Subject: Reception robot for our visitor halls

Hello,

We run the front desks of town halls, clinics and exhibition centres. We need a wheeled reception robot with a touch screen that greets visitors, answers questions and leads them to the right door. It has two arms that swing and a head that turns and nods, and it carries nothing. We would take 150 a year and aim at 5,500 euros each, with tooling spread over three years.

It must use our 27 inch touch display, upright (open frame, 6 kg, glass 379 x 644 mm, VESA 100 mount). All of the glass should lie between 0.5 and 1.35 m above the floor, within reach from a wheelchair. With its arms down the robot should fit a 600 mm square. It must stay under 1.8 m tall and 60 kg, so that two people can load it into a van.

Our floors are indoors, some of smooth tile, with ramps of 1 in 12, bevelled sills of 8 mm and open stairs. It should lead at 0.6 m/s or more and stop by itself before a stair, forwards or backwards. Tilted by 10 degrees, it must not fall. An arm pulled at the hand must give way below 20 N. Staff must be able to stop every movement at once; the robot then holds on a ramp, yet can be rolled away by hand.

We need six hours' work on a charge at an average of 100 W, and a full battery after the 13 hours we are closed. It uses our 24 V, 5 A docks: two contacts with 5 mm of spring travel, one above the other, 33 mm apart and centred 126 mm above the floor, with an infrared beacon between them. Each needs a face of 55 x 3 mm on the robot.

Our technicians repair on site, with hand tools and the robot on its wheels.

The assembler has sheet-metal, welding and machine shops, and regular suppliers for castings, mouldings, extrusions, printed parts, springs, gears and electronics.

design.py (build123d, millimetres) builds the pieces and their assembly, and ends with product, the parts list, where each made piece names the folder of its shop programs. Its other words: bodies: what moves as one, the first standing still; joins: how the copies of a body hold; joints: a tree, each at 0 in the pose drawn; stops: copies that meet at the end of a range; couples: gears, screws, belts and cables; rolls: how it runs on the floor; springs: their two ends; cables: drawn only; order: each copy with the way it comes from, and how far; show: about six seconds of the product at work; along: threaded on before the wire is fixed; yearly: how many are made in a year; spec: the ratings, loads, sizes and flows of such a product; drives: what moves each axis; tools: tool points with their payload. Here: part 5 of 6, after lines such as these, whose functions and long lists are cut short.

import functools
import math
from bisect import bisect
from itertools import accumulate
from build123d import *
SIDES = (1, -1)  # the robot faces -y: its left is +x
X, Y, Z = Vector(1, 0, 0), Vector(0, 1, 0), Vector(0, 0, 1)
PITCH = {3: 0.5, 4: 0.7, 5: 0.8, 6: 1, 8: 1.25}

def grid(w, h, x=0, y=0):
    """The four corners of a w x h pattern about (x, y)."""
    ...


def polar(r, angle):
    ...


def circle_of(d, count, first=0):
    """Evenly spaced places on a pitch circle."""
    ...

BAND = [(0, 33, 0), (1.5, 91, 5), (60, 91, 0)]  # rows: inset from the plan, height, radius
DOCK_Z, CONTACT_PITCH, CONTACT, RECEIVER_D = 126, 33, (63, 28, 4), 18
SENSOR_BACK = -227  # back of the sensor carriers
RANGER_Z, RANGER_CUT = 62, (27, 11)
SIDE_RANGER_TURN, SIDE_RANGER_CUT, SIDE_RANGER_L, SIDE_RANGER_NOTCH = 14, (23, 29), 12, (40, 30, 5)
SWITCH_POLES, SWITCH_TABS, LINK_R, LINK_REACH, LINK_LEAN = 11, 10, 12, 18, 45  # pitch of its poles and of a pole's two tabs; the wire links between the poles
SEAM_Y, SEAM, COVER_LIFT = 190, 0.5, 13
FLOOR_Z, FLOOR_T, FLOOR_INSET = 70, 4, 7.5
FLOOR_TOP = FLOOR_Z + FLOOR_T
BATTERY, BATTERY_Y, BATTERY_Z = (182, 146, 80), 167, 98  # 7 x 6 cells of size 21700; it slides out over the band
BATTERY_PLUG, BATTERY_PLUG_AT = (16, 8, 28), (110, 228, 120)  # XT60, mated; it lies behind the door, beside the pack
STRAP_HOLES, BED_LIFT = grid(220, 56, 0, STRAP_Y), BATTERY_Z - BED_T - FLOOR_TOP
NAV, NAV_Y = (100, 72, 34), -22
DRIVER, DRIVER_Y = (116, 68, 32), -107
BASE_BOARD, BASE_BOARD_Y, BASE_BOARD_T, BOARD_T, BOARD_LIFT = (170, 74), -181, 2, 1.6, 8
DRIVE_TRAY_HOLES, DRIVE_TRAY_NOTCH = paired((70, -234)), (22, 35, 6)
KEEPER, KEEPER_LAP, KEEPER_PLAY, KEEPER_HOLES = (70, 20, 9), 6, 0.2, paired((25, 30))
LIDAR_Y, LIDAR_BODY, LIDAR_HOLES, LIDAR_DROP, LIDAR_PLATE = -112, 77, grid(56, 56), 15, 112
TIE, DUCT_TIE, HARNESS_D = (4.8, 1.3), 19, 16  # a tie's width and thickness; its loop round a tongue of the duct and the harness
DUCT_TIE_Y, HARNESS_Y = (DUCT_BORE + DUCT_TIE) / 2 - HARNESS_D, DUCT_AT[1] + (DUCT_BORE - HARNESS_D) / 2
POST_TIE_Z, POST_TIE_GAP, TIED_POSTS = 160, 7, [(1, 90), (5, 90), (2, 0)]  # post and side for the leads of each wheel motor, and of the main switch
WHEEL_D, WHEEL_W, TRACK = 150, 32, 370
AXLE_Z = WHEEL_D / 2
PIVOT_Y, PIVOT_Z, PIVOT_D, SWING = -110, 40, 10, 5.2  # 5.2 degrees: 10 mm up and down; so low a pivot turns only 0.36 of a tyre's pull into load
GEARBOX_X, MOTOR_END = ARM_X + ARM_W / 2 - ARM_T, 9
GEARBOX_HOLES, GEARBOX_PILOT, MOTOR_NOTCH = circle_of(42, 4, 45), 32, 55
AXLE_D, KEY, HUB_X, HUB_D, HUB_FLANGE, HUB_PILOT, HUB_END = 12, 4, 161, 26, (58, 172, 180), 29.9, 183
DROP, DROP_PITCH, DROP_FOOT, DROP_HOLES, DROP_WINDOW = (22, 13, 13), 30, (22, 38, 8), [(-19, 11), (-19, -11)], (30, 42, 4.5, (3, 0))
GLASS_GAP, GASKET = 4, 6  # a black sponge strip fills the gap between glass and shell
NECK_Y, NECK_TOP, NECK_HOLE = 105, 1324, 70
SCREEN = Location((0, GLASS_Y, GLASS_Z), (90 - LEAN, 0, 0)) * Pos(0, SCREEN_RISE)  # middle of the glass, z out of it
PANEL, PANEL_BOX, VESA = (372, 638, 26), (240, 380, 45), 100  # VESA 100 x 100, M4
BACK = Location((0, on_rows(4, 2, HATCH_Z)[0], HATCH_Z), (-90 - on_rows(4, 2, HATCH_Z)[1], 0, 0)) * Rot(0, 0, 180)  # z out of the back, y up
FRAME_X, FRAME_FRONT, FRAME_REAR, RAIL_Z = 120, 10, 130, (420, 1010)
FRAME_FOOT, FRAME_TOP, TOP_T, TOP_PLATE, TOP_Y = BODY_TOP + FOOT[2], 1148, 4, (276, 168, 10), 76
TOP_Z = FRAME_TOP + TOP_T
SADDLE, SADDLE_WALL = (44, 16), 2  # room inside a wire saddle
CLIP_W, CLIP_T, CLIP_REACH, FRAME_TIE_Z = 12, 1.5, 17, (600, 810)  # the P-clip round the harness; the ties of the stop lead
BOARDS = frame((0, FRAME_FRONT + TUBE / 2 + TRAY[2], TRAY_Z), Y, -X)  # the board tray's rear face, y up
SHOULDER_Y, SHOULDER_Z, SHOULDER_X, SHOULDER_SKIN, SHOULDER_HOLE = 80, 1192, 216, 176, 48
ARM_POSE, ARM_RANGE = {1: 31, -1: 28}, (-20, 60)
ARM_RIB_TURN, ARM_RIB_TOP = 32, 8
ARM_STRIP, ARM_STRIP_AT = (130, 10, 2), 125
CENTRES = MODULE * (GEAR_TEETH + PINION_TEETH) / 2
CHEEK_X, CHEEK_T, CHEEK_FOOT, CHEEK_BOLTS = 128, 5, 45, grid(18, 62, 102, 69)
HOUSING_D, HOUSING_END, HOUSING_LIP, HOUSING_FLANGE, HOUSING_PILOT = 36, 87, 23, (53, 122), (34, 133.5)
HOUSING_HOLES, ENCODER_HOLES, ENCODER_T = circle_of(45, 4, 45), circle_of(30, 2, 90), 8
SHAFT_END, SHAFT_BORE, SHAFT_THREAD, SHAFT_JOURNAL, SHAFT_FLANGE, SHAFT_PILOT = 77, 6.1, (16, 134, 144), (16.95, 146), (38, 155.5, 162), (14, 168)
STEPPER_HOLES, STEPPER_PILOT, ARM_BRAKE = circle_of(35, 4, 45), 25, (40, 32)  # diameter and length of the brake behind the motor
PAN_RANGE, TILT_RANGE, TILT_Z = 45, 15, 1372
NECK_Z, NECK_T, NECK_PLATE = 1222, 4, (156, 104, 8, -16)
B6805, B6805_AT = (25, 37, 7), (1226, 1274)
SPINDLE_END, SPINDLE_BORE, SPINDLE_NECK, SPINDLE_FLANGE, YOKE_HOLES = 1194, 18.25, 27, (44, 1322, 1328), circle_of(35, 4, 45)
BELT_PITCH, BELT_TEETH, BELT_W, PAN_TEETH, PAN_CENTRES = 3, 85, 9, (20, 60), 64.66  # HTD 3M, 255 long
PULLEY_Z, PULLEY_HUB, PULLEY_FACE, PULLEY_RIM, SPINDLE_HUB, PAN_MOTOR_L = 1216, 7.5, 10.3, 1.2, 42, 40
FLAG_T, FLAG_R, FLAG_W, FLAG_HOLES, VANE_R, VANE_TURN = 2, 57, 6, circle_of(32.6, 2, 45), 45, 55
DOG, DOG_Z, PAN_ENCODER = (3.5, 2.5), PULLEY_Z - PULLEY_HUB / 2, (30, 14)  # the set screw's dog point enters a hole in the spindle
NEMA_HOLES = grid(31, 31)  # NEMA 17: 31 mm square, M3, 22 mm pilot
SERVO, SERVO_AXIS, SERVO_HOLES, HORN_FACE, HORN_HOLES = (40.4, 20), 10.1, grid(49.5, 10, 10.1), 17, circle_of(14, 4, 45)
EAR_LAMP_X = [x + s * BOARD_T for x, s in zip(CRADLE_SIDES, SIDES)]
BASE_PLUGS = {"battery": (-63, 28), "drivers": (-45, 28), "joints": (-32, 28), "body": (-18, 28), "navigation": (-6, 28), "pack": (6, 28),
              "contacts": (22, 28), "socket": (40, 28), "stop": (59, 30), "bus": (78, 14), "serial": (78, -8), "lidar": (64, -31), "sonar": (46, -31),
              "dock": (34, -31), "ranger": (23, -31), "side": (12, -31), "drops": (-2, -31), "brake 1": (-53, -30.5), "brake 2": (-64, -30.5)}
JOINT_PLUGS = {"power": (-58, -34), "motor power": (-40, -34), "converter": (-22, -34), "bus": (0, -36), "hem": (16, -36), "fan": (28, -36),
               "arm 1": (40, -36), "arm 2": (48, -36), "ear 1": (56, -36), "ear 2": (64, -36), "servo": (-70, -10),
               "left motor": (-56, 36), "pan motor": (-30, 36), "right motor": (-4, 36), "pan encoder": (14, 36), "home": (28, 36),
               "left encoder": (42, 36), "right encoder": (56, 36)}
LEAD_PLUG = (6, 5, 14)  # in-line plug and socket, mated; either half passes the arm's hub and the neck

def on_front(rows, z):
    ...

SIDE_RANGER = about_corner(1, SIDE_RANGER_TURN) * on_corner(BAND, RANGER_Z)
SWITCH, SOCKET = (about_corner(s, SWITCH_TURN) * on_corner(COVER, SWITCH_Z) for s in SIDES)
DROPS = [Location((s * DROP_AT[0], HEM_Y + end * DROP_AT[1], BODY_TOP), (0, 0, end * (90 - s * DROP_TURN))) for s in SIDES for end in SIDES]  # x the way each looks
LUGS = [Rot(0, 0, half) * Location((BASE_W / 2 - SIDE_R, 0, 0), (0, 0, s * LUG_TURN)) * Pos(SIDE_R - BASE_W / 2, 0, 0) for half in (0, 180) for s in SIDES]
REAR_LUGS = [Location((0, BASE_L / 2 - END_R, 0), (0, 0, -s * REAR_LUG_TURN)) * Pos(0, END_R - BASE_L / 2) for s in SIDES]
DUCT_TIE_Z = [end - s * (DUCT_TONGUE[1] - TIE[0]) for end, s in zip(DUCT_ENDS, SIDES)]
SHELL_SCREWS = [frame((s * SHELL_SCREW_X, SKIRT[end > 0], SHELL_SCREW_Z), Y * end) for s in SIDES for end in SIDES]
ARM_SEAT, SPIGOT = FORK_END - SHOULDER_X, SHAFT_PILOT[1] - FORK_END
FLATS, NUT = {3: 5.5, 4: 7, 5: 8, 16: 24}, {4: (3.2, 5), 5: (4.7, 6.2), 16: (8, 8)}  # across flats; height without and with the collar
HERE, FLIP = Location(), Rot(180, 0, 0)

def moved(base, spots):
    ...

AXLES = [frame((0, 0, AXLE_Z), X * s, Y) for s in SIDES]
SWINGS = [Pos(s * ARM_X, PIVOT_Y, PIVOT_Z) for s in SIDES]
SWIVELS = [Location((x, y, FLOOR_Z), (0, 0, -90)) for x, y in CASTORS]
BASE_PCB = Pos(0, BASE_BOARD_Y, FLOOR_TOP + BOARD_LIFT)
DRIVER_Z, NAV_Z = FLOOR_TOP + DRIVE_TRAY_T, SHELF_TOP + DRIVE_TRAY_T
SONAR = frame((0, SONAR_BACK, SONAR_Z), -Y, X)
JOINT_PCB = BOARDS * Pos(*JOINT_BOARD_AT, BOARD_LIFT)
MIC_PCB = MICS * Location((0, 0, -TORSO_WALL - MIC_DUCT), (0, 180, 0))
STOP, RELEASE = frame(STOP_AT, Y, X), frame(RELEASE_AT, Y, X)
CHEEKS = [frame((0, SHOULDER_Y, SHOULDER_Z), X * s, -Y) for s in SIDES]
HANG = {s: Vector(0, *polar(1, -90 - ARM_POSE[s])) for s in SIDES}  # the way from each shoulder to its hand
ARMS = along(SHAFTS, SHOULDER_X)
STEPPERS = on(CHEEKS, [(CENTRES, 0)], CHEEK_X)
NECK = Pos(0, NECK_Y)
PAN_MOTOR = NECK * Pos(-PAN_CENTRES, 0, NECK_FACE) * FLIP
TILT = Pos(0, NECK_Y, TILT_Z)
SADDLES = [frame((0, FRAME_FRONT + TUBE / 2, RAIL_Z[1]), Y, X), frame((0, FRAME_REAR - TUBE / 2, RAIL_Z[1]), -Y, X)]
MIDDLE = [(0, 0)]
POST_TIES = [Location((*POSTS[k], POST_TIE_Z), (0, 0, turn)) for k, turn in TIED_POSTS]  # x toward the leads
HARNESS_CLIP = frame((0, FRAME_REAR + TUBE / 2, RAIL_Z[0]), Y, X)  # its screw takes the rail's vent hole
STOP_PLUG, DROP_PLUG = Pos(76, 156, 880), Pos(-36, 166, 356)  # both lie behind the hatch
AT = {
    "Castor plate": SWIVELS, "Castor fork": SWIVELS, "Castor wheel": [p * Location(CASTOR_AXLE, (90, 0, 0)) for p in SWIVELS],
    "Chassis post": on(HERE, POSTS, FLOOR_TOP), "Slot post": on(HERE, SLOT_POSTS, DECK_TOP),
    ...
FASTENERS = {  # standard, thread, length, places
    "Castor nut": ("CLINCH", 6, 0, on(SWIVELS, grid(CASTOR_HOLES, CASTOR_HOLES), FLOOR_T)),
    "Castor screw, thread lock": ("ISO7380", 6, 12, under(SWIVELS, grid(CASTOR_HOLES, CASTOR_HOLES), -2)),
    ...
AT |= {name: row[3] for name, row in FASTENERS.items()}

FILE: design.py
# ---------------------------------------------------------------- The product

def copies(*names):
    """Every copy of these pieces; a copy's own name stands for itself."""
    return [copy for name in names for copy in ([name] if name.rsplit("-")[-1].isdigit() else [f"{name}-{k + 1}" for k in range(len(AT.get(name, [HERE])))])]


def share(k, count, *names):
    """The kth of count equal shares of each piece's copies."""
    return [copy for name in names for every in [copies(name)] for copy in every[k * len(every) // count:(k + 1) * len(every) // count]]


def xyz(base, x=0, y=0, z=0):
    return [round(v, 3) for v in (base * Pos(x, y, z)).position]


def way(base, x=0, y=0, z=1):
    return [round(b - a, 6) for a, b in zip(base.position, (base * Pos(x, y, z)).position)]


def made(folder, material, finish, **more):
    return {"folder": folder, "material": material, "finish": finish, **more}


def bought(name, material, finish, grams, *threads, **more):
    return {"bought": name, "material": material, "finish": finish, "grams": grams, **({"threads": sum(threads, [])} if threads else {}), **more}


def thread(d, spots, start, end, male=False, pitch=None):
    return [{"male": male, "d": d, "pitch": pitch or PITCH[d], "from": [x, y, start], "to": [x, y, end]} for x, y in spots]


def cross_thread(d, start, end):
    return [{"male": False, "d": d, "pitch": PITCH[d], "from": [start, 0, PULLEY_HUB / 2], "to": [end, 0, PULLEY_HUB / 2]}]


def hex_post(d, length, stud=0):
    depth = 2 * d if stud else min(length / 2, 2.5 * d)
    ends = f"{stud} mm stud" if stud else "tapped at both ends"
    return bought(f"brass hex standoff M{d} x {length}, {ends}", "brass", "brass", round(0.0055 * FLATS[d] ** 2 * length, 1),
                  thread(d, MIDDLE, length, length - depth), thread(d, MIDDLE, 0, -stud or depth, bool(stud)))


def clip(name, grams):
    return bought(name, "spring steel", "blackened spring steel", grams, flexible=True)


STEEL, BAR, SHEET_ALU, ALU = "mild steel S235", "free-cutting steel 11SMnPb30", "aluminium 5052-H32", "aluminium 6061-T6"
WHITE, BLACK, ZINC, BLUE, GREY, DARK = "white paint", "black paint", "zinc steel", "#8c92ff plastic", "#9694a2 paint", "#0c0c10 plastic"
CASTOR = "swivel castor for 40 kg, rubber wheel 50 x 20, top plate 60 x 60, offset 18"
GEARMOTOR = "brushless planetary gear motor 52 mm, 24 V 60 W, 3000 rpm, 30:1, 4.3 N m, with Hall sensors, encoder and spring-applied brake 0.12 N m"
WHEEL = "drive wheel 150 x 32, non-marking rubber tyre on an aluminium rim"
SCREEN_UNIT = "27 inch open-frame touch display 1920 x 1080, 12 V 28 W, with bonded cover glass"
STEPPER = "NEMA 17 stepper gear motor 42 x 40, 1.5 A, planetary 5.18:1, 1.8 N m at its output, with spring-applied brake 0.25 N m, 24 V 5 W"
PAN_STEPPER = "NEMA 17 stepper motor 42 x 40, 0.42 N m, 1.5 A, D shaft 5, with a 1000-line encoder"
ENCODER = "hollow-shaft absolute magnetic encoder 36 x 8, bore 12, 12 bit, 5 V"
TILT_SERVO = "hobby servo standard 60 g, digital, 180 deg, 2 N m, with potentiometer and round horn"
STOP_UNIT = "22 mm emergency stop button, mushroom head 40, twist to release, 2 NC contacts"
RELEASE_UNIT = "panel push button 12 mm, momentary, flush, 2 A"
ROCKER = "snap-in two-pole rocker switch 16 A, 31 x 25"
GX16 = "GX16 two-pin panel socket, 7 A"
IDLER = "flanged ball bearing F695-2RS, 5 x 13 x 4"

PIECES = {
    "Base cover": made("base_cover", "ABS", WHITE), "Base band": made("base_band", "ABS", WHITE), "Hem tray": made("hem_tray", "ABS", WHITE),
    "Rear cover": made("rear_cover", "ABS", WHITE), "Cover lug": made("cover_lug", "PA12", "grey plastic"), "Band lug": made("band_lug", "PA12", "grey plastic"),
    "Cover foot": made("cover_foot", "PA12", "grey plastic"), "Cover splice": made("cover_splice", "PA12", "white plastic"), "Cover pin": made("cover_pin", BAR, "blackened steel"),
    "Sonar window": made("sonar_window", "PA12", "black plastic"), "Dock block": made("dock_block", "PA12", "black plastic"),
    "Charging contact": made("charging_contact", "brass C260", "#2b2b2e nickel"),
    "Floor plate": made("floor_plate", STEEL, BLACK), "Deck plate": made("deck_plate", SHEET_ALU, BLACK), "Body plate": made("body_plate", SHEET_ALU, "aluminium"),
    "Chassis post": made("chassis_post", ALU, "aluminium"), "Slot post": made("slot_post", ALU, "black anodised aluminium"),
    "Battery tray": made("battery_tray", STEEL, ZINC), "Battery strap": made("battery_strap", SHEET_ALU, "aluminium"), "Battery pad": made("battery_pad", "foam", "black foam"),
    "Battery door": made("battery_door", SHEET_ALU, WHITE), "Door strip": made("door_strip", STEEL, ZINC), "Drop bracket": made("drop_bracket", "PA12", "black plastic"),
    "Inner frame": made("inner_frame", STEEL, ZINC), "Lidar plate": made("lidar_plate", SHEET_ALU, "aluminium"), "Cable duct": made("cable_duct", "PA12", "black plastic"),
    "Drive tray": made("drive_tray", SHEET_ALU, "aluminium"), "Tray keeper": made("tray_keeper", "PA12", "grey plastic"),
    "Left swing arm": made("swing_arm_left", STEEL, ZINC), "Right swing arm": made("swing_arm_right", STEEL, ZINC),
    "Pivot block": made("pivot_block", ALU, "aluminium"), "Pivot pin": made("pivot_pin", "steel C45", "blackened steel"),
    "Wheel hub": made("wheel_hub", BAR, "blackened steel"), "Spring post": made("spring_post", BAR, ZINC), "Spring cap": made("spring_cap", ALU, "aluminium"),
    "Buffer": made("buffer", "rubber", "black rubber"), "Wheel spring": made("wheel_spring", "spring steel", "spring steel"),
    "Base controller": made("base_controller", "FR4", "green"), "Joint controller": made("joint_controller", "FR4", "green"),
    "Microphone board": made("microphone_board", "FR4", "green"),
    "Torso shell": made("torso_shell", "PA6", WHITE), "Hem slider": made("hem_slider", "PA12", "grey plastic"), "Hem pin": made("hem_pin", BAR, "blackened steel"),
    "Speaker baffle": made("speaker_baffle", "PA12", "black plastic"), "Microphone holder": made("microphone_holder", "PA12", "black plastic"),
    "Rear hatch": made("rear_hatch", SHEET_ALU, WHITE), "Nut plate": made("nut_plate", STEEL, ZINC), "Neck seat": made("neck_seat", "PA12", "grey plastic"),
    "Frame foot": made("frame_foot", STEEL, BLACK), "Rear upright": made("rear_upright", STEEL, BLACK),
    "Left front upright": made("front_upright_left", STEEL, BLACK), "Right front upright": made("front_upright_right", STEEL, BLACK),
    "Cross rail": made("cross_rail", STEEL, BLACK), "Side rail": made("side_rail", STEEL, BLACK), "Shoulder plate": made("shoulder_plate", STEEL, BLACK),
    "Left display bracket": made("display_bracket_left", STEEL, ZINC), "Right display bracket": made("display_bracket_right", STEEL, ZINC),
    "Board tray": made("board_tray", SHEET_ALU, "aluminium"),
    "Left shoulder bracket": made("shoulder_bracket_left", STEEL, ZINC), "Right shoulder bracket": made("shoulder_bracket_right", STEEL, ZINC),
    "Shoulder housing": made("shoulder_housing", ALU, "aluminium"), "Shoulder spacer": made("shoulder_spacer", ALU, "aluminium"),
    "Shaft sleeve": made("shaft_sleeve", ALU, "aluminium"),
    "Shoulder shaft": made("shoulder_shaft", BAR, "blackened steel", threads=thread(SHAFT_THREAD[0], MIDDLE, *SHAFT_THREAD[1:], True, 1)),
    "Shoulder gear": made("shoulder_gear", "steel C45", "blackened steel"), "Shoulder pinion": made("shoulder_pinion", "steel C45", "blackened steel"),
    "Pressure plate": made("pressure_plate", STEEL, "blackened steel"), "Stop fork": made("stop_fork", STEEL, ZINC), "Stop post": made("stop_post", BAR, "blackened steel"),
    "Arm hub": made("arm_hub", ALU, "aluminium"),
    "Left inner arm shell": made("arm_inner_left", "PA12", WHITE), "Right inner arm shell": made("arm_inner_right", "PA12", WHITE),
    "Left outer arm shell": made("arm_outer_left", "PA12", WHITE), "Right outer arm shell": made("arm_outer_right", "PA12", WHITE),
    "Left shoulder rim": made("shoulder_light_left", "PA12", BLUE), "Right shoulder rim": made("shoulder_light_right", "PA12", BLUE),
    "Left shoulder insert": made("shoulder_insert_left", "PA12", GREY), "Right shoulder insert": made("shoulder_insert_right", "PA12", GREY),
    "Neck plate": made("neck_plate", STEEL, ZINC), "Pan housing": made("pan_housing", ALU, "aluminium"), "Pan spacer": made("pan_spacer", ALU, "aluminium"),
    "Pan spindle": made("pan_spindle", ALU, "aluminium"), "Pan flag": made("pan_flag", STEEL, ZINC), "Neck cover": made("neck_cover", "PA12", WHITE),
    "Tilt yoke": made("tilt_yoke", STEEL, ZINC), "Head cradle": made("head_cradle", SHEET_ALU, "aluminium"),
    "Front head shell": made("head_front", "ABS", WHITE), "Rear head shell": made("head_rear", "ABS", WHITE), "Visor": made("visor", "acrylic", DARK),
    "Left ear ring": made("ear_light_left", "PA12", BLUE), "Right ear ring": made("ear_light_right", "PA12", BLUE),
    "Left ear trim": made("ear_trim_left", "PA12", GREY), "Right ear trim": made("ear_trim_right", "PA12", GREY),
    "Camera housing": made("camera_housing", "PA12", WHITE), "Camera window": made("camera_window", "acrylic", DARK),

    "Castor plate": bought(CASTOR, ZINC, ZINC, 86), "Castor fork": bought(CASTOR, ZINC, ZINC, 93), "Castor wheel": bought(CASTOR, "rubber", "dark grey rubber", 33),
    "Wheel motor": bought(GEARMOTOR, "steel", BLACK, 1400, thread(5, GEARBOX_HOLES, GEARBOX_X, GEARBOX_X - 10)),
    "Wheel motor shaft": bought(GEARMOTOR, "steel", "ground steel", 60, thread(5, MIDDLE, HUB_END - 1, HUB_END - 13.5)),
    "Wheel key": bought("parallel key DIN 6885 A 4 x 4 x 16", "steel C45", "steel", 1.9), "Wheel washer": bought("large washer ISO 7094 M5, 18 x 2", "steel", ZINC, 3.6),
    "Wheel rim": bought(WHEEL, "aluminium", "aluminium", 190), "Tyre": bought(WHEEL, "rubber", "black rubber", 230),
    "Pivot bush": bought("flanged sintered bush 10 x 16 x 10, flange 22 x 3", "sintered bronze", "bronze", 11.6),
    "Pivot circlip": clip("shaft circlip DIN 471 10 x 1, groove 9.6 x 1.1", 0.4),
    "Battery": bought("lithium-ion battery pack 24 V 30 Ah, with protection board, thermistor, 20 A fuse and pull loop", "plastic", "#2a4f9e plastic", 4100),
    "Battery plug": bought("XT60 keyed in-line plug and socket on a cable, 2 ways, 30 A", "pa66", "yellow plastic", 7),
    "Navigation computer": bought("navigation computer 24 V 8 W, with inertial sensor", "aluminium", "black anodised aluminium", 320),
    "Wheel driver": bought("two-channel brushless motor driver 24 V 2 x 8 A, CAN, encoder inputs", "aluminium", "black anodised aluminium", 300),
    "Drop sensor": bought("time-of-flight infrared drop sensor, 3 degree beam, range 2 m, 100 readings a second, 5 V 0.1 W", "ABS", "black plastic", 5),
    "Lidar": bought("360 degree lidar scanner, 25 m, 5 V 2 W", "PC", "black plastic", 190, thread(3, LIDAR_HOLES, 0, 7)),
    "Ultrasonic sensor": bought("ultrasonic range sensor module, two 16 mm transducers, 5 V 0.1 W", "aluminium", "dark grey plastic", 10),
    "Docking receiver": bought("infrared docking receiver 18 mm, 5 V 0.05 W", "PC", "#8e1a1c plastic", 7),
    "Front ranger": bought("snap-in infrared range sensor 29 x 13, 5 V 0.1 W", "ABS", "grey plastic", 5),
    "Side ranger": bought("snap-in infrared range sensor 25 x 31, 5 V 0.1 W", "ABS", "grey plastic", 8),
    "Main switch": bought(ROCKER, "pa66", "grey plastic", 11), "Main switch rocker": bought(ROCKER, "pa66", "dark grey plastic", 3.6),
    "Charging socket": bought(GX16, "zinc alloy", "nickel", 12, thread(16, MIDDLE, 0, 11.5, True, 1)),
    "Charging socket nut": bought(GX16, "brass", "nickel", 1.4, thread(16, MIDDLE, 0, 2, pitch=1)),
    **{name: bought("cable tie 4.8 x 200, nylon, 220 N", "pa66", "black plastic", 1, flexible=True) for name in ("Duct tie", "Post tie", "Frame tie")},
    "Harness clip": bought("nylon P-clip 16 mm, 12 wide", "pa66", "black plastic", 1.8), "Lead clip": bought("self-adhesive nylon clip for a 4 mm cable", "pa66", "white plastic", 0.9),
    "Snap bushing": bought("nylon snap bushing for a 16 mm hole in a 4 mm panel, bore 12.7", "pa66", "black plastic", 0.8),
    "Wire saddle": bought("self-adhesive nylon wire saddle 44 x 16", "pa66", "white plastic", 2.7),
    "Joint standoff": hex_post(3, BOARD_LIFT, 6), "Lidar standoff": hex_post(4, LIDAR_DROP),
    "Battery standoff": hex_post(4, BED_LIFT, 6), "Neck post": hex_post(5, NECK_Z - TOP_Z),
    **{name: bought("aluminium spacer sleeve 10 x 5.3 x 20", "aluminium", "aluminium", 3) for name in ("Bracket sleeve", "Tray sleeve")},
    "Shaft liner": bought("nylon liner tube 6 x 4.6", "PA6", "white plastic", 1.2), "Spindle liner": bought("nylon liner tube 18 x 16", "PA6", "white plastic", 8),
    "Display": bought(SCREEN_UNIT, "steel", "#1c120e plastic", 5600, thread(4, grid(VESA, VESA), -PANEL_BOX[2], 10 - PANEL_BOX[2])),
    "Touch glass": bought(SCREEN_UNIT, "glass", "#08080a paint", 370),
    "Screen gasket": bought(f"self-adhesive closed-cell EPDM sponge strip {GASKET} x {GASKET}", "foam", "black foam", 12),
    "Hem gasket": bought("self-adhesive closed-cell EPDM sponge strip 6 x 4, white", "foam", "white foam", 6),
    "Upper computer": bought("Android computer, quad-core 1.8 GHz, Wi-Fi, 12 V 8 W", "ABS", "dark grey plastic", 260),
    "Converter": bought("DC-DC converter 24 V to 12 V, 6 A", "aluminium", "aluminium", 180),
    "Amplifier": bought("class D audio amplifier module 12 V 5 W", "aluminium", "black anodised aluminium", 50),
    "Speaker": bought("loudspeaker 66 mm square, 4 ohm, 5 W", "steel", "black paper", 138),
    "Fan": bought("axial fan 80 x 80 x 25, 24 V 2.4 W, 64 m3/h", "pbt, glass-filled", "black plastic", 74),
    "Fan guard": bought("wire finger guard for an 80 mm fan", "steel", "nickel", 17),
    "Hem light": bought("silicone-covered blue LED tape 12 mm, 24 V 4 W, self-adhesive", "silicone", BLUE, 40, flexible=True),
    "Arm light": bought("blue LED strip 130 x 10, 24 V 0.6 W, self-adhesive", "FR4", "white plastic", 3),
    "Ear lamp": bought("blue LED disc 76 mm, 24 V 0.7 W, self-adhesive", "FR4", "white plastic", 14),
    "Stop button": bought(STOP_UNIT, "pa6", "black plastic", 14, thread(22, MIDDLE, -13, -0.5, True, 1.5)), "Stop button head": bought(STOP_UNIT, "pa6", "red plastic", 14),
    "Stop button nut": bought(STOP_UNIT, "pa6", "grey plastic", 4, thread(22, MIDDLE, 0, 6, pitch=1.5)), "Stop button contacts": bought(STOP_UNIT, "pa6", "grey plastic", 28),
    "Brake release": bought(RELEASE_UNIT, "stainless steel 304", "stainless steel", 5, thread(12, MIDDLE, 0, -12, True, 0.75)),
    "Brake release button": bought(RELEASE_UNIT, "stainless steel 304", "stainless steel", 0.8),
    "Brake release nut": bought(RELEASE_UNIT, "brass", "nickel", 1.1, thread(12, MIDDLE, -2, -5, pitch=0.75)),
    "Arm plug": bought("keyed in-line plug and socket on a cable, 2 ways, 2 mm pitch", "pa66", "white plastic", 0.5),
    "Camera plug": bought("keyed in-line plug and socket on a cable, 4 ways, 1.25 mm pitch", "pa66", "white plastic", 0.5),
    **{name: bought("keyed, latching in-line plug and socket on a cable, 6 ways, 3 mm pitch", "pa66", "black plastic", 2.5) for name in ("Stop plug", "Drop sensor plug")},
    "Shoulder bearing outer ring": {"bought": "BEARING 6001"}, "Shoulder bearing inner ring": {"bought": "BEARING 6001"},
    "Shoulder bore circlip": clip("bore circlip DIN 472 28 x 1.2, groove 29.4 x 1.3", 1.8),
    "Shoulder shaft circlip": clip("shaft circlip DIN 471 12 x 1, groove 11.5 x 1.1", 0.5),
    "Friction washer": bought("friction washer 38 x 17.2 x 1, for a slip clutch, friction 0.25 on steel", "phenolic laminate", "brown plastic", 1.6),
    "Disc spring": bought("disc spring DIN 2093 C, 31.5 x 16.3 x 0.8, 687 N", "spring steel", "blackened spring steel", 3.6),
    "Shoulder motor": bought(STEPPER, "steel", BLACK, 620, thread(4, STEPPER_HOLES, 0, -8)), "Shoulder motor shaft": bought(STEPPER, "steel", "ground steel", 15),
    "Shoulder encoder": bought(ENCODER, "pbt, glass-filled", "black plastic", 12), "Shoulder encoder rotor": bought(ENCODER, "ferrite", "black ferrite", 5),
    "Pan bearing outer ring": {"bought": "BEARING 6805"}, "Pan bearing inner ring": {"bought": "BEARING 6805"},
    "Pan bore circlip": clip("bore circlip DIN 472 37 x 1.5, groove 39 x 1.6", 3.6), "Pan shaft circlip": clip("shaft circlip DIN 471 25 x 1.2, groove 23.9 x 1.3", 1.8),
    "Pan motor": bought(PAN_STEPPER, "steel", BLACK, 296, thread(3, NEMA_HOLES, 0, -4.5)), "Pan motor shaft": bought(PAN_STEPPER, "steel", "ground steel", 4),
    "Motor pulley": bought("timing pulley HTD 3M, 20 teeth, 9 mm belt, bore 5", "aluminium 6061", "aluminium", 11, cross_thread(3, 2.5, 7)),
    "Spindle pulley": bought("timing pulley HTD 3M, 60 teeth, 9 mm belt, bore 25, hub tapped 2 x M3", "aluminium 6061", "aluminium", 86,
                             cross_thread(5, B6805[0] / 2, SPINDLE_HUB / 2), thread(3, [(x, -y) for x, y in FLAG_HOLES], 0, 6)),
    "Pan belt": bought(f"timing belt HTD 3M, 3 mm pitch, 9 wide, endless, 255 long, {BELT_TEETH} teeth", "rubber", "black rubber", 5, flexible=True),
    "Home sensor": bought("reflective optical home sensor 5 V", "ABS", "black plastic", 2),
    "Tilt servo": bought(TILT_SERVO, "pa6, glass-filled", "black plastic", 57),
    "Servo horn": bought(TILT_SERVO, "aluminium", "aluminium", 4, thread(3, HORN_HOLES, HORN_FACE, HORN_FACE - 3)),
    "Idler bearing outer ring": bought(IDLER, "steel", "ground steel", 2), "Idler bearing inner ring": bought(IDLER, "steel", "ground steel", 0.7),
    "Camera": bought("two-lens face camera module, 2 megapixel, USB 5 V 1.5 W", "FR4", "#22222c plastic", 18),
    **{name: {"bought": f"{norm} {d}x{length}" if norm == "TAPPING" else f"{norm} M{d}" + (f"x{length}" if length else "x1" * (d == 16))}
       for name, (norm, d, length, _) in FASTENERS.items()},
    "Head shell screw": bought("countersunk tapping screw ISO 7050 ST2.2 x 9.5", "steel", ZINC, 0.2, thread(2.2, MIDDLE, -1.2, -9.5, True, -0.8)),
    "Spindle pulley set screw": bought("set screw with dog point ISO 4028 M5 x 10", "steel", "blackened steel", 1.1, thread(5, MIDDLE, 0, DOG[1] - 10, True)),
}

SIDE = ("Left", "Right")
BODIES = {
    "frame": ["Floor plate-1"],
    **{f"{side.lower()} {body}": copies(*[f"{side} {name}" for name in own]) + share(k, 2, *shared) for k, side in enumerate(SIDE) for body, own, shared in (
        ("swing arm", ["swing arm"], ["Pivot pin", "Pivot circlip", "Wheel motor", "Wheel motor screw"]),
        ("wheel", [], ["Wheel motor shaft", "Wheel key", "Wheel hub", "Wheel washer", "Hub screw, thread lock", "Wheel rim", "Tyre", "Wheel screw"]),
        ("pinion", [], ["Shoulder motor shaft", "Shoulder pinion", "Pinion set screw, thread lock"]),
        ("arm", ["inner arm shell", "outer arm shell", "shoulder rim", "shoulder insert"],
         ["Shoulder shaft", "Shaft liner", "Shaft sleeve", "Shoulder shaft circlip", "Shoulder bearing inner ring", "Shoulder gear", "Friction washer", "Pressure plate", "Disc spring",
          "Clutch nut, thread lock", "Shoulder encoder rotor", "Shoulder dowel", "Stop fork", "Arm hub", "Arm hub washer", "Arm hub screw, thread lock", "Arm shell screw",
          "Arm light", "Arm plug"]))},
    **{f"castor {part} {k + 1}": [f"Castor {part}-{k + 1}"] for k in range(4) for part in ("fork", "wheel")},
    "pan rotor": copies("Pan motor shaft", "Motor pulley", "Motor pulley set screw"),
    "neck": copies("Pan spindle", "Spindle liner", "Pan shaft circlip", "Pan bearing inner ring", "Spindle pulley", "Spindle pulley set screw", "Pan flag", "Flag screw", "Tilt yoke",
                   "Yoke screw, thread lock", "Tilt servo", "Servo screw, thread lock", "Idler washer", "Idler bearing inner ring", "Idler screw", "Idler nut",
                   "Tilt stop screw, thread lock"),
    "head": copies("Head cradle", "Servo horn", "Horn screw, thread lock", "Idler bearing outer ring", "Rear head shell", "Head insert", "Cradle screw", "Front head shell",
                   "Head shell screw", "Visor", "Ear lamp", "Left ear ring", "Right ear ring", "Left ear trim", "Right ear trim", "Camera housing",
                   "Camera housing screw", "Camera", "Camera plug", "Camera screw", "Camera window"),
    "stop button": ["Stop button head-1"], "release button": ["Brake release button-1"], "switch rocker": ["Main switch rocker-1"],
}


def joined(how, name, *onto):
    """Each copy of name with its share of the pieces onto."""
    these, those = copies(name), copies(*onto)
    return [[copy, those[k * len(those) // len(these)], how] for k, copy in enumerate(these)]


UPRIGHTS = [copies("Left front upright", "Right front upright"), copies("Rear upright")]
# press: inserts are melted in and clinch nuts, studs and standoffs squeezed in; bearing journals are j5, a light push, and their housings H7. All are drawn at nominal size
# glue: lamps, saddles, the lead clip, the gaskets and the pad have their own adhesive, and the shoulder inserts sit on tape that lets go for the hub screws
# snap: a circlip is spread or pinched with pliers, and springs into its groove
JOINS = [
    *joined("press", "Pivot bush", "Pivot block"), *joined("press", "Buffer", "Spring post"), *joined("glue", "Battery pad", "Battery door"),
    *joined("glue", "Door strip", "Rear cover"), *joined("press", "Hem nut", "Body plate"), *joined("glue", "Screen gasket", "Touch glass"),
    *joined("glue", "Cover lug", "Rear cover"), *joined("glue", "Band lug", "Base band"), *joined("press", "Lug insert", "Cover lug"),
    *joined("glue", "Cover foot", "Base cover"), *joined("glue", "Cover splice", "Base cover"), *joined("press", "Splice insert", "Cover splice"),
    *joined("glue", "Sonar window", "Base cover"), *joined("glue", "Dock block", "Base cover"), *joined("press", "Contact insert", "Dock block"),
    *joined("glue", "Docking receiver", "Dock block"), *joined("snap", "Front ranger", "Base band"), *joined("snap", "Side ranger", "Base band"),
    *joined("snap", "Main switch", "Rear cover"), *joined("snap", "Snap bushing", "Floor plate"), *joined("snap", "Pivot circlip", "Pivot pin"),
    *joined("press", "Castor nut", "Floor plate"), *joined("press", "Unit stud", "Drive tray"), *joined("press", "Base standoff", "Drive tray"),
    *joined("press", "Computer nut", "Board tray"), *joined("press", "Slider insert", "Hem slider"), *joined("press", "Neck seat insert", "Neck seat"),
    *joined("tie", "Duct tie", "Cable duct"), *joined("tie", "Post tie", *[f"Chassis post-{k + 1}" for k, _ in TIED_POSTS]), *joined("tie", "Frame tie", "Rear upright-1"),
    *joined("glue", "Wire saddle", "Cross rail-3", "Cross rail-4"),
    *joined("snap", "Shoulder bore circlip", "Shoulder housing"), *joined("snap", "Shoulder shaft circlip", "Shoulder shaft"),
    *joined("snap", "Pan bore circlip", "Pan housing"), *joined("snap", "Pan shaft circlip", "Pan spindle"),
    *[[upright, end, "weld"] for pair in UPRIGHTS for upright, foot in zip(pair, copies("Frame foot")) for end in (foot, "Shoulder plate-1")],
    *[[rail, upright, "weld"] for k, rail in enumerate(copies("Cross rail")) for upright in UPRIGHTS[k % 2]],
    *[[rail, pair[k % 2], "weld"] for k, rail in enumerate(copies("Side rail")) for pair in UPRIGHTS],
    *[join for name in ("Speaker baffle", "Microphone holder", "Nut plate", "Lead clip", "Neck cover") for join in joined("glue", name, "Torso shell")],
    *joined("glue", "Hem light", "Hem tray"), *joined("glue", "Hem gasket", "Hem tray"), *joined("press", "Shoulder dowel", "Shoulder shaft"),
    *joined("press", "Shoulder bearing inner ring", "Shoulder shaft"),
    *joined("glue", "Shaft liner", "Shoulder shaft"), *joined("glue", "Spindle liner", "Pan spindle"),
    *joined("glue", "Shoulder encoder rotor", "Shoulder shaft"), *joined("press", "Pan bearing inner ring", "Pan spindle"),
    *joined("glue", "Arm light", "Left inner arm shell", "Right inner arm shell"),
    *[[f"{side} shoulder {trim}-1", f"{side} outer arm shell-1", "glue"] for side in SIDE for trim in ("rim", "insert")],
    *[[f"{side} ear {trim}-1", "Rear head shell-1", "glue"] for side in SIDE for trim in ("ring", "trim")],
    *joined("glue", "Idler bearing outer ring", "Head cradle"), *joined("press", "Head insert", "Rear head shell"), *joined("glue", "Ear lamp", "Head cradle"),
    *joined("glue", "Visor", "Front head shell"), *joined("glue", "Camera window", "Camera housing"),
]


def hinge(name, on_body, moves, at, axis, **more):
    return {"name": name, "type": "hinge", "on": on_body, "moves": moves, "at": at, "axis": axis, **more}


FORWARD = [-1, 0, 0]  # about this axis an arm swings forward

JOINTS = [
    *[joint for k, (s, side) in enumerate(zip(SIDES, ("left", "right"))) for joint in (
        hinge(f"{side} suspension", "frame", f"{side} swing arm", xyz(SWINGS[k]), [1, 0, 0], range=[-SWING, SWING]),
        hinge(f"{side} wheel", f"{side} swing arm", f"{side} wheel", xyz(AXLES[k], z=TRACK / 2), [1, 0, 0]),
        hinge(f"{side} shoulder", "frame", f"{side} arm", xyz(CHEEKS[k], z=CHEEK_X), FORWARD, range=[end - ARM_POSE[s] for end in ARM_RANGE]),
        hinge(f"{side} pinion", "frame", f"{side} pinion", xyz(STEPPERS[k]), FORWARD))],
    *[joint for k in range(4) for joint in (
        hinge(f"castor swivel {k + 1}", "frame", f"castor fork {k + 1}", xyz(SWIVELS[k]), [0, 0, 1]),
        hinge(f"castor wheel {k + 1}", f"castor fork {k + 1}", f"castor wheel {k + 1}", xyz(AT["Castor wheel"][k]), [1, 0, 0]))],
    hinge("pan", "frame", "neck", xyz(NECK, z=B6805_AT[1]), [0, 0, 1], range=[-PAN_RANGE, PAN_RANGE]),
    hinge("pan rotor", "frame", "pan rotor", xyz(PAN_MOTOR), [0, 0, 1]),
    hinge("tilt", "neck", "head", xyz(TILT), [1, 0, 0], range=[-TILT_RANGE, TILT_RANGE]),
    {"name": "stop button", "type": "slide", "on": "frame", "moves": "stop button", "at": xyz(STOP), "axis": [0, -1, 0], "range": [0, 5]},
    {"name": "brake release", "type": "slide", "on": "frame", "moves": "release button", "at": xyz(RELEASE), "axis": [0, -1, 0], "range": [0, 1.5]},
    hinge("main switch", "frame", "switch rocker", xyz(SWITCH, z=1.1), way(SWITCH, 1, 0, 0), range=[0, 16]),
]


def put(names, source=None, travel=0):
    """One step: these copies come from that side."""
    names = [name for each in ([names] if isinstance(names, str) else names) for name in ([each] if each[0] == "@" else copies(each))]
    return {"put": names, **({"from": [round(v, 6) for v in source], "travel": travel} if source is not None else {})}


def fit(names, travel=30, flip=False):
    """Steps for copies that go in along their own axes, those that come from one side together."""
    steps = {}
    for copy in copies(*([names] if isinstance(names, str) else names)):
        name, number = copy.rsplit("-", 1)
        steps.setdefault((name, tuple(way(AT[name][int(number) - 1], z=-1 if flip else 1))), []).append(copy)
    return [put(group, source, travel) for (_, source), group in steps.items()]


def group(name, *steps):
    return {"group": name, "steps": [step for each in steps for step in (each if isinstance(each, list) else [each])]}


def wheel_drive(k):
    out, part = X * SIDES[k], functools.partial(share, k, 2)
    return [group(f"pivot {k + 1}", put(part("Pivot block")), fit(part("Pivot bush"))), put(f"@pivot {k + 1}", -Z, 20), *fit(part("Pivot screw")),
            group(f"wheel drive {k + 1}", put(f"{SIDE[k]} swing arm"), put(part("Wheel motor", "Wheel motor shaft"), -out, 120), fit(part("Wheel motor screw")),
                  put(part("Wheel key"), Y, 20), fit(part("Wheel hub", "Wheel washer", "Hub screw, thread lock"), 40)),
            put(f"@wheel drive {k + 1}", Z, 220), put(part("Pivot pin"), out, 80), put(part("Pivot circlip"), -out, 10),
            {"put": part("Wheel rim", "Tyre"), "path": [list(out * 19.4), [0, 0, -140]]}, *fit(part("Wheel screw"), 20)]


def drop_sensor(k):
    part = functools.partial(share, k, 4)
    return [group(f"drop sensor {k + 1}", put(part("Drop bracket")), fit(part("Drop sensor", "Drop sensor screw"))), put(f"@drop sensor {k + 1}", Z, 40),
            *fit(part("Drop bracket screw"))]


def hem_slider(k):
    part = functools.partial(share, k, 4)
    return [group(f"hem slider {k + 1}", put(part("Hem slider")), fit(part("Slider insert"))),
            {"put": [f"@hem slider {k + 1}"], "path": [way(SHELL_SCREWS[k], z=-20), [0, 0, -40]]}]


def shoulder_drive(k):
    """While the shaft is pressed in, a tube of 17 x 12.5 reaches through the housing's lip, and backs both inner rings by way of the sleeve."""
    out, part = X * SIDES[k], functools.partial(share, k, 2)
    first, second = ([f"Shoulder bearing {ring} ring-{2 * k + n}" for ring in ("outer", "inner")] for n in (1, 2))
    return [group(f"shoulder shaft {k + 1}", put(part("Shoulder shaft")), fit(part("Shoulder dowel", "Shaft liner"), 100), put(part("Friction washer")[1], -out, 90),
                  put(part("Shoulder gear"), -out, 90), put(part("Friction washer")[0], -out, 90), put(part("Pressure plate"), -out, 90),
                  fit(part("Disc spring", "Clutch nut, thread lock"), 80)),
            group(f"shoulder bearings {k + 1}", put(part("Shoulder housing")), put(first, out, 50), fit(part("Shoulder spacer", "Shaft sleeve"), 50), put(second, out, 30),
                  fit(part("Shoulder bore circlip"))),
            group(f"shoulder {k + 1}", put(f"{SIDE[k]} shoulder bracket"), put(f"@shoulder bearings {k + 1}", -out, 60), fit(part("Shoulder housing screw")),
                  fit(part("Stop post", "Stop post screw, thread lock")),
                  put(part("Shoulder motor", "Shoulder motor shaft"), -out, 80), fit(part("Shoulder motor screw, thread lock", "Shoulder pinion"), 40),
                  fit(part("Pinion set screw, thread lock"), 12), put(f"@shoulder shaft {k + 1}", out, 90), fit(part("Shoulder shaft circlip"), 30, True),
                  put(part("Shoulder encoder", "Shoulder encoder rotor"), -out, 30), fit(part("Encoder screw")), put(part("Stop fork"), out, 20)),
            put(f"@shoulder {k + 1}", Z, 90)]


def arm_steps(k):
    out, part = X * SIDES[k], functools.partial(share, k, 2)
    return [group(f"arm {k + 1}", put(f"{SIDE[k]} inner arm shell"), fit(part("Arm light")), put(f"{SIDE[k]} outer arm shell", out, 50), fit(part("Arm shell screw"), 50),
                  put(f"{SIDE[k]} shoulder rim", out, 40)),
            *fit(part("Arm hub"), 40), put(f"@arm {k + 1}", out, 80), *fit(part("Arm hub washer", "Arm hub screw, thread lock", "Arm plug"), 110),
            put(f"{SIDE[k]} shoulder insert", out, 30)]


ORDER = group(
    "robot",
    put("Floor plate"), fit("Castor nut"), put("Snap bushing", Z, 30),
    [put([f"Castor {part}-{k + 1}" for part in ("plate", "fork", "wheel")], -Z, 30) for k in range(4)], fit("Castor screw, thread lock", 80),
    fit(["Spring post", "Spring post screw"]), fit(["Buffer-1", "Buffer-3"], 100),
    wheel_drive(0), wheel_drive(1), fit(["Wheel spring", "Buffer-2", "Buffer-4", "Spring cap", "Spring cap screw, thread lock"], 80),
    fit("Battery standoff"), put("Battery tray", Z, 40), put("Battery strap", Z, 40), fit("Strap screw", 90),
    group("inner frame", put("Inner frame"), put("Tray keeper", Z, 20), fit("Keeper screw", 60)), put("@inner frame", Z, 140), fit("Inner frame screw", 90),
    fit(["Chassis post", "Post screw"]),
    group("lidar", put("Lidar plate"), put("Lidar", Z, 20), fit(["Lidar screw", "Lidar standoff", "Lidar plate screw"], 50)),
    group("deck", put("Deck plate"), put("@lidar", -Z, 50), fit(["Lidar hanger screw", "Slot post", "Slot post screw"])),
    put("@deck", Z, 60), fit("Deck screw"),
    group("rear cover", put("Rear cover"), [put(f"Cover lug-{k + 1}", way(lug, 0, -1, 0), 60) for k, lug in enumerate(REAR_LUGS)], fit("Lug insert"), fit("Door strip", 60, True),
          put("Charging socket", way(SOCKET, z=-1), 70), put("Charging socket nut", way(SOCKET), 20), put(["Main switch", "Main switch rocker"], way(SWITCH), 40)),
    put("@rear cover", Z, 200), fit(["Rear cover screw", "Cover pin"], 70),
    group("band", put("Base band"), [put(f"Band lug-{k + 1}", way(lug, -1, 0, 0), 40) for k, lug in enumerate(LUGS)],
          put("Front ranger", way(on_front(BAND, RANGER_Z)), 30), put("Side ranger", way(SIDE_RANGER), 30)),
    put("@band", -Z, 110), fit("Lug screw", 70),
    group("hem", put("Body plate"), fit("Hem nut"), put("Hem tray", -Z, 40), fit(["Hem pin", "Hem screw"]), *[drop_sensor(k) for k in range(4)],
          put("Cable duct", Z, 90), fit("Duct screw"), put("Hem light", -Z, 40), put("Hem gasket", Z, 30)),
    put("@hem", Z, 70),
    group("body frame", put("Frame foot-1"), put(["Left front upright", "Rear upright-1"], Z, 30), put(["Side rail-1", "Side rail-3"], X, 40), put("Cross rail", -X, 40),
          group("right side", put("Frame foot-2"), put(["Right front upright", "Rear upright-2"], Z, 30), put(["Side rail-2", "Side rail-4"], -X, 40)), put("@right side", -X, 40),
          put("Shoulder plate", Z, 30)),
    put("@body frame", Z, 40), fit(["Frame washer", "Frame screw"], 40),
    [{"put": [copy], "path": [way(at, z=30), [0, 0, -100], [300, 0, 0]]} for copy, at in zip(copies("Wire saddle"), SADDLES)],
    shoulder_drive(0), shoulder_drive(1), fit(["Shoulder bracket screw", "Neck post", "Neck post screw"]),
    group("pan bearings", put("Pan housing"), put(["Pan bearing outer ring-1", "Pan bearing inner ring-1"], Z, 70), put("Pan spacer", Z, 70),
          put(["Pan bearing outer ring-2", "Pan bearing inner ring-2"], Z, 30), put("Pan bore circlip", Z, 20), put("Pan spindle", Z, 100), put("Pan shaft circlip", -Z, 40),
          put("Spindle liner", Z, 150)),
    group("spindle pulley", put("Spindle pulley"), put("Pan flag", Z, 10), fit("Flag screw")),
    group("pan drive", put("Neck plate"), put("@pan bearings", Z, 50), fit("Pan housing screw", 120), put("Home sensor", Z, 30), fit("Home sensor screw"),
          put(["Pan motor", "Pan motor shaft"], Z, 40), fit("Pan motor screw"), put("@spindle pulley", -Z, 40), fit("Spindle pulley set screw"),
          put("Motor pulley", -Z, 40), fit("Motor pulley set screw", 10),
          {"put": ["Pan belt-1"], "in_place": "wound"}),  # slipped over the flanges with the motor slid in, then tightened
    put("@pan drive", Z, 60), fit("Neck plate screw", 50),
    group("neck seat", put("Neck seat"), fit("Neck seat insert")), put("@neck seat", Z, 120), fit("Neck seat screw, thread lock", 120),
    group("board tray", put("Board tray"), fit("Computer nut"), put(["Upper computer", "Converter", "Amplifier"], Y, 20), fit(["Computer screw", "Joint standoff"], 40),
          put("Joint controller", Y, 30), fit("Joint board screw")),
    {"put": ["@board tray"], "path": [[0, 20, 0], [300, 0, 0]]}, fit(["Tray sleeve", "Tray bolt", "Tray washer", "Tray nut"], 40),
    put(["Left display bracket", "Right display bracket"], -Y, 60), fit(["Bracket washer", "Bracket sleeve", "Bracket bolt", "Bracket nut"], 40),
    group("speaker", put("Speaker baffle"), put("Speaker", Y, 20), fit("Speaker screw", 50)),
    group("microphones", put("Microphone holder"), put("Microphone board", way(MIC_PCB), 20), fit("Microphone screw")),
    put("Harness clip", Y, 40), fit("Harness clip screw"), {"put": copies("Duct tie", "Post tie", "Frame tie"), "in_place": "tied"},
    group("torso", put("Torso shell"), *[hem_slider(k) for k in range(4)], fit("Shell screw"),
          {"put": ["@speaker"], "path": [[0, 100, 0], [0, 0, -260]]}, {"put": ["@microphones"], "path": [way(MIC_PCB, z=40), [0, 0, -1000]]},
          {"put": copies("Nut plate", "Lead clip"), "path": [[0, -100, 0], [0, 0, -850]]}, put("Neck cover", Z, 70), put(["Stop button", "Stop button head"], Y, 30),
          put(["Brake release", "Brake release button"], Y, 30),
          *[{"put": copies(name), "path": [[0, -100, 0], [0, 0, -1000]]} for name in ("Stop button nut", "Stop button contacts", "Brake release nut")]),
    put("@torso", Z, 1100), fit("Neck cover screw", 50), put(["Stop plug", "Drop sensor plug"], Y, 100),
    group("screen", put(["Display", "Touch glass"]), put("Screen gasket", way(SCREEN), 10)), put("@screen", way(SCREEN), 80), fit("Display screw"),
    put("Tilt yoke", Z, 40), fit("Yoke screw, thread lock", 100), put(["Tilt servo", "Servo horn"], X, 50), fit("Servo screw, thread lock"),
    group("cradle", put("Head cradle"), put(["Idler bearing outer ring", "Idler bearing inner ring"], X, 20), fit("Ear lamp")),
    put("@cradle", Z, 90), put("Idler washer", -Y, 70), fit(["Idler screw", "Idler nut", "Horn screw, thread lock", "Tilt stop screw, thread lock"], 18),
    group("head rear", put("Rear head shell"), fit("Head insert", 140),
          [put(f"{side} ear {trim}", X * s, 40) for s, side in zip(SIDES, SIDE) for trim in ("ring", "trim")]),
    put("@head rear", Y, 150), fit("Cradle screw", 140), put("Camera plug", -Y, 30),
    group("camera", put("Camera housing"), put("Camera", -Y, 30), fit("Camera screw"), put("Camera window", -Y, 10)),
    group("head front", put("Front head shell"), put("@camera", Z, 40), fit("Camera housing screw"), put("Visor", -Y, 90)),
    put("@head front", -Y, 80), fit("Head shell screw"), arm_steps(0), arm_steps(1),
    group("hatch", put("Rear hatch"), put("Fan", way(BACK, z=-1), 20), put("Fan guard", way(BACK, z=-1), 20), fit(["Fan screw", "Fan nut"], 40)),
    put("@hatch", way(BACK), 60), fit("Hatch screw"),  # when the leads of head and arms are plugged in
    # What follows goes in and comes out with the robot standing complete on its wheels
    group("drive tray", put("Drive tray"), fit(["Base standoff", "Unit stud"], 20, True), put(["Base controller", "Wheel driver", "Navigation computer"], Z, 60),
          fit(["Base board screw", "Unit nut"], 60)),
    {"put": ["@drive tray"], "path": [[0, -KEEPER_LAP - 1, 0], [0, 0, 20], [0, -300, 0]]}, fit("Drive tray screw"),
    group("dock", put("Dock block"), fit("Contact insert"), put("Charging contact-1", Z, 10), put("Charging contact-2", -Z, 10), fit("Contact screw"),
          put("Docking receiver", Y, 40)),
    group("sonar", put("Sonar window"), put("Ultrasonic sensor", Y, 30), fit("Sonar screw")),
    group("cover", put("Base cover"), [put(copy, way(at, -1, 0, 0), 40) for name in ("Cover foot", "Cover splice") for copy, at in zip(copies(name), AT[name])],
          fit("Splice insert"), put("@dock", Y, 50), put("@sonar", Y, 50)),
    {"put": ["@cover"], "path": [[0, -1.4, COVER_LIFT], [0, -500, 0]]}, fit("Cover screw"),
    put("Battery", Y, 170), put("Battery plug", Y, 40), group("door", put("Battery door"), put("Battery pad", -Y, 20)), put("@door", Y, 30), fit("Door screw"))["steps"]


def lead(d, colour, *points):
    """A cable through points, which lie on the frame unless a body is named; it runs smoothly from each to the next."""
    stops = [(p[0], Vector(*p[1])) if isinstance(p[0], str) else ("frame", Vector(*p)) for p in points]
    legs = [(b[1] - a[1]).normalized() for a, b in zip(stops, stops[1:])]
    ways = [(a + b).normalized() for a, b in zip(legs[:1] + legs, legs + legs[-1:])]
    return {"d": d, "finish": f"{colour} rubber", "through": [[body, [round(v, 2) for v in p], [round(v, 4) for v in w]] for (body, p), w in zip(stops, ways)]}


def twin(apart, *points, start=X, end=X):
    """A red and a black core side by side; they part along start at their plug, and along end at their load."""
    def shifted(p, step):
        return (p[0], Vector(*p[1]) + step) if isinstance(p[0], str) else tuple(Vector(*p) + step)

    steps = [start, start, *[apart * 0.75] * (len(points) - 3), end * 3]
    return [lead(1.4, colour, *[shifted(p, step * s) for p, step in zip(points, steps)]) for s, colour in zip(SIDES, ("red", "black"))]


def base_plug(name, rise=22):
    return [xyz(BASE_PCB, *BASE_PLUGS[name], BASE_BOARD_T + z) for z in (0, rise)]


def joint_plug(name, rise=24):
    return [xyz(JOINT_PCB, *JOINT_PLUGS[name], BOARD_T + z) for z in (rise, 0)]


def tray_port(at, size, x, edge):
    """A socket in the upper (1) or lower (-1) edge of a case on the board tray, and a point in front of it."""
    return [xyz(BOARDS, at[0] + x, at[1] + edge * (size[1] / 2 + out), size[2] / 2) for out in (0, 14)]


def riser(k):
    """The kth of six leads that rise through the duct, and its two ties."""
    x, y = moved((0, HARNESS_Y), circle_of(HARNESS_D - 5.4, 6, 90))[k]
    flat, low = (3, -15, -9, -3, 9, 15)[k], DUCT_TIE_Z[0] - 4  # under the deck they lie side by side
    return [(flat, y - 50, low - 18), (flat, y - 17, low - 18), ((flat + 2 * x) / 3, y - 5, low - 12.5), *[(x, y, z) for z in (low, low + 8, DUCT_TIE_Z[1] + 8)]]


def harness(k):
    """That lead on through the clip on the rear rail."""
    x, y, _ = Vector(*riser(k)[-1]) + Vector(xyz(HARNESS_CLIP, CLIP_REACH, 0, HARNESS_D / 2 + CLIP_T)) - Y * HARNESS_Y
    return [*riser(k), *[(x, y, RAIL_Z[0] + rise) for rise in (-30, -8, 8, 26)]]


def tied(k, side):
    """Up through the kth post's tie; the thicker of its two leads lies on side -1."""
    return [xyz(POST_TIES[k], 11.2, 0.6 + 2.6 * side, rise) for rise in (-14, -4, 4, 12)]


def switch_tab(pole, row):
    """Where a lead ends on the main switch: pole 1 or -1; row 1 is the battery's side, and 0 the load's."""
    return SWITCH * Pos(pole * SWITCH_POLES / 2, -row * SWITCH_TABS, -23)


def switch_link(row, lean):
    """A loop of 1.5 mm2 wire that joins the two tabs of a row"""
    at = switch_tab(0, row) * Rot(lean - 90, 0, 0)
    bow = [xyz(at * Pos(0, LINK_REACH), *polar(LINK_R, angle)) for angle in range(0, 181, 45)]
    return lead(3, "red", xyz(at, SWITCH_POLES / 2), *bow, xyz(at, -SWITCH_POLES / 2))


def carried(body, *points):
    return [(body, p) for p in points]


def saddle(k, x, y=0):
    """Up through the front (0) or rear (1) wire saddle."""
    return [(x, xyz(SADDLES[k], z=SADDLE_WALL + SADDLE[1] / 2)[1] + y, RAIL_Z[1] + rise) for rise in (-12, 12)]


def up_the_neck(x, y):
    """From the rear saddle through the pan spindle, with room to twist."""
    return [*saddle(1, x, y), (x, NECK_Y + y, FRAME_TOP), (x, NECK_Y + y, SPINDLE_END - 4), ("neck", (x, NECK_Y + y, SPINDLE_FLANGE[2] + 6))]


def to_drop_sensor(k):
    (x, y, _), (plug_x, plug_y, plug_z) = DROPS[k].position, DROP_PLUG.position
    start = (plug_x + math.copysign(2, x), plug_y + math.copysign(1.5, y))
    between = [(x / 5 - 30, 110, 290), (x / 2, -100, 280)] if y < 0 else [(x / 2 - 14, 128, 304)]
    return [(*start, plug_z), (*start, plug_z - 14), *between, xyz(DROPS[k], -22, 0, 20), xyz(DROPS[k], 4, 0, 19),
            *[xyz(AT["Drop sensor"][k], 0, DROP[1] / 2 + out, 5) for out in (12, 0)]]


def side_leads(k):
    s, side, lamp, plug, arm_at = SIDES[k], SIDE[k].lower(), EAR_LAMP_X[k], AT["Arm plug"][k], functools.partial(xyz, ARMS[k])
    return [
        lead(5, "black", (s * 24, DRIVER_Y + 10, DRIVER_Z + DRIVER[2]), (s * 30, DRIVER_Y + 14, 122), (s * 70, -65, 130), *tied(k, -1), (s * 83, -46, 189), (s * 80, -28, 168),
             *carried(f"{side} swing arm", (s * 78, -30, 110), (s * 78, -18.4, AXLE_Z + 18.4))),
        lead(3, "yellow", *base_plug(f"brake {k + 1}", 44), (s * 30 - 25, -130, 146), (s * 66, -69, 135), *tied(k, 1), (s * 88, -46, 193), (s * 88, -28, 168),
             *carried(f"{side} swing arm", (s * 86, -30, 110), (s * 86, -18.4, AXLE_Z + 18.4))),
        lead(4, "black", (s * 62, SHOULDER_Y - CENTRES, SHOULDER_Z - 21.15), (s * 60, 32, 1160), (s * 44, 32, 1130), *saddle(0, s * 16)[::-1], (s * 40, 72, 760), *joint_plug(f"{side} motor")),
        lead(3, "grey", (s * (HOUSING_END - ENCODER_T), SHOULDER_Y + 12, SHOULDER_Z - 8), (s * 67, 92, 1180), (s * 24, 92, 1166), (s * 22, 92, FRAME_TOP - 6), *saddle(1, s * 11, -3)[::-1],
             (-45 + s * 8, 80, 760), *joint_plug(f"{side} encoder")),
        *twin(Y, *joint_plug(f"arm {k + 1}", 36)[::-1], (-42 + s * 2, 90, 720), *saddle(1, s * 17, -3), (s * 28, 88, FRAME_TOP - 6), (s * 30, 85, 1172), (s * 52, SHOULDER_Y, SHOULDER_Z - 3),
              *carried(f"{side} arm", arm_at(0, 0, SHAFT_END - SHOULDER_X), arm_at(0, 0, ARM_SEAT), xyz(plug)), end=Y / 3),
        *twin(Y, *carried(f"{side} arm", xyz(plug, z=LEAD_PLUG[2]), xyz(plug, z=LEAD_PLUG[2] + 4), arm_at(6, 0, 13), arm_at(19, 0, ARM_RIB_TOP + 6), arm_at(42, 0, 5),
                          arm_at(ARM_STRIP_AT - ARM_STRIP[0] / 2, 0, 0.5)), start=Y, end=X.cross(HANG[s])),
        *twin(X, *joint_plug(f"ear {k + 1}", 36)[::-1], (-56 + s * 4, 96, 720), *up_the_neck(s * 4, 3.5), ("neck", (s * 9, 126, 1350)),
             *carried("head", (lamp - s * 18, 152, 1366), (lamp + s * 6, 156, 1378), (lamp + s * 9, 150, 1410), (lamp, 146, 1424)), end=Y)]


# Supply rails:
#   24 V battery, 20 A fuse in the pack -> main switch, both poles in the plus lead -> base controller, 16 A at most
#   Charging, 5 A to 28.7 V: front contacts and rear socket, each through a diode of its own, to the battery's side of the main switch: 6 h switched off, 11 h on
#   24 V drives, 10.5 A, through two relays in series, whose coils the stop button feeds: wheel driver (2 x 3.8 A, 8 A a phase in starting) and joint controller (2.9 A);
#     a third relay on that feed precharges the rail, and a diode returns to the battery what the wheels generate
#   15 V from the drives' rail, 3 A: three stepper drivers (1.5 A a phase); 5 V from it, 3 A: tilt servo; all are off until the processor finds the rail charged
#   24 V arm brakes, 2 x 0.2 A, each only while its arm moves, from the drives' rail through the joint controller, by two more cores in the shoulder motors' leads
#   24 V brakes, 2 x 0.17 A, through the stop button and the brake relay, or from the battery through the release button while it is held
#   24 V on until a tenth of the charge is left, 4 A: navigation computer, joint controller, converter; fan and lights behind a self-resetting fuse
#   12 V from the converter, 6 A: display, upper computer, amplifier
#   5 V from the base controller, 1 A: lidar, ultrasonic pair, docking receiver, two rangers, four drop sensors
#   5 V from the joint controller, 1 A: shoulder and pan encoders, home sensor; 5 V by USB from the upper computer: camera, microphone board
# It draws 100 W on average: 75 for display, computers, sensors, lights and wheel brakes, 10 for the joints with the arm brakes, 15 for driving; 90 % of the pack's 720 Wh last 6.5 h
# Wheel motors with Hall sensors and encoders: wheel driver, by CAN. Shoulder and pan steppers: three drivers on the joint controller.
# The stop button cuts all six drives and lets the brakes close; its second contact tells the base controller, and the computers stay on.
# The six leads that cross the waist are unplugged behind the hatch, and pass the duct with their plugs on.
# The leads of arms and head are threaded through their liners with bare crimps, and get their housings on the bench.
CABLES = [
    lead(6, "red", (BATTERY[0] / 2, BATTERY_PLUG_AT[1], 168), *[xyz(Pos(BATTERY_PLUG_AT), x, 0, BATTERY_PLUG[2] + z) for x, z in ((-6, 15), (0, 0))]),
    lead(6, "red", BATTERY_PLUG_AT, (111, 227, 104), (124, 216, 90), (144, 192, 100), xyz(switch_tab(1, 1), 0, -1, -25), xyz(switch_tab(1, 1))),
    switch_link(1, -LINK_LEAN), switch_link(0, LINK_LEAN),  # the two poles share the current
    lead(6, "red", *[xyz(switch_tab(-1, 0), z=z) for z in (0, -27)], (146, 126, 130), *tied(2, -1), (128, 84, 190), (55, 30, 186), (-45, -50, 180), (-63, -130, 150),
         *base_plug("battery", 34)[::-1]),
    lead(4, "red", *[xyz(switch_tab(-1, 1), z=z) for z in (0, -27)], (150, 126, 132), *tied(2, 1), (138, 88, 195), (64, 24, 179), (24, -70, 178), *base_plug("pack", 44)[::-1]),
    lead(5, "red", *base_plug("drivers", 30), (-45, -138, 130), (-45, -122, 120), (-45, -120, DRIVER_Z + DRIVER[2])),
    lead(2.5, "green", *base_plug("drivers", 26), (-60, -190, 122), (*DRIVE_TRAY_HOLES[1], 100), (*DRIVE_TRAY_HOLES[1], DRIVER_Z + 2)),  # ties the chassis to the battery's minus
    lead(3, "grey", *base_plug("bus"), (66, -146, 124), (46, -122, 120), (44, -120, DRIVER_Z + DRIVER[2])),
    lead(4, "black", *base_plug("navigation", 34), (17, -120, 138), (17, -76, 138), (17, NAV_Y - NAV[1] / 2, 138)),
    lead(3, "grey", *base_plug("serial"), (72, -140, 140), (36, -76, 142), (36, NAV_Y - NAV[1] / 2, 142)),
    lead(3, "grey", *base_plug("lidar", 40), (58, -200, 180), (30, -186, 208), (20, -172, 208), (20, LIDAR_Y - LIDAR_BODY / 2, 208)),
    lead(4, "grey", *base_plug("sonar", 40), (16, -204, 156), xyz(SONAR, 2, -7, -BOARD_T - 18), xyz(SONAR, 0, -6, -BOARD_T - 7)),
    lead(2.5, "grey", *base_plug("dock"), (10, -212, 124), (0, SENSOR_BACK + 8, DOCK_Z), (0, SENSOR_BACK, DOCK_Z)),
    lead(2.5, "grey", *base_plug("ranger", 14), (6, -228, 100), (0, -237, FLOOR_TOP + 4), (0, -237, FLOOR_Z - 3), xyz(on_front(BAND, RANGER_Z), z=-14)),
    lead(2.5, "grey", *base_plug("side", 40), (12, -150, 160), (30, -60, 172), (70, 24, 172), (104, 84, 140), (160, 92, 128), xyz(SIDE_RANGER, 0, 44, -24), xyz(SIDE_RANGER, 0, 14, -17),
         xyz(SIDE_RANGER, 0, 2, -SIDE_RANGER_L)),
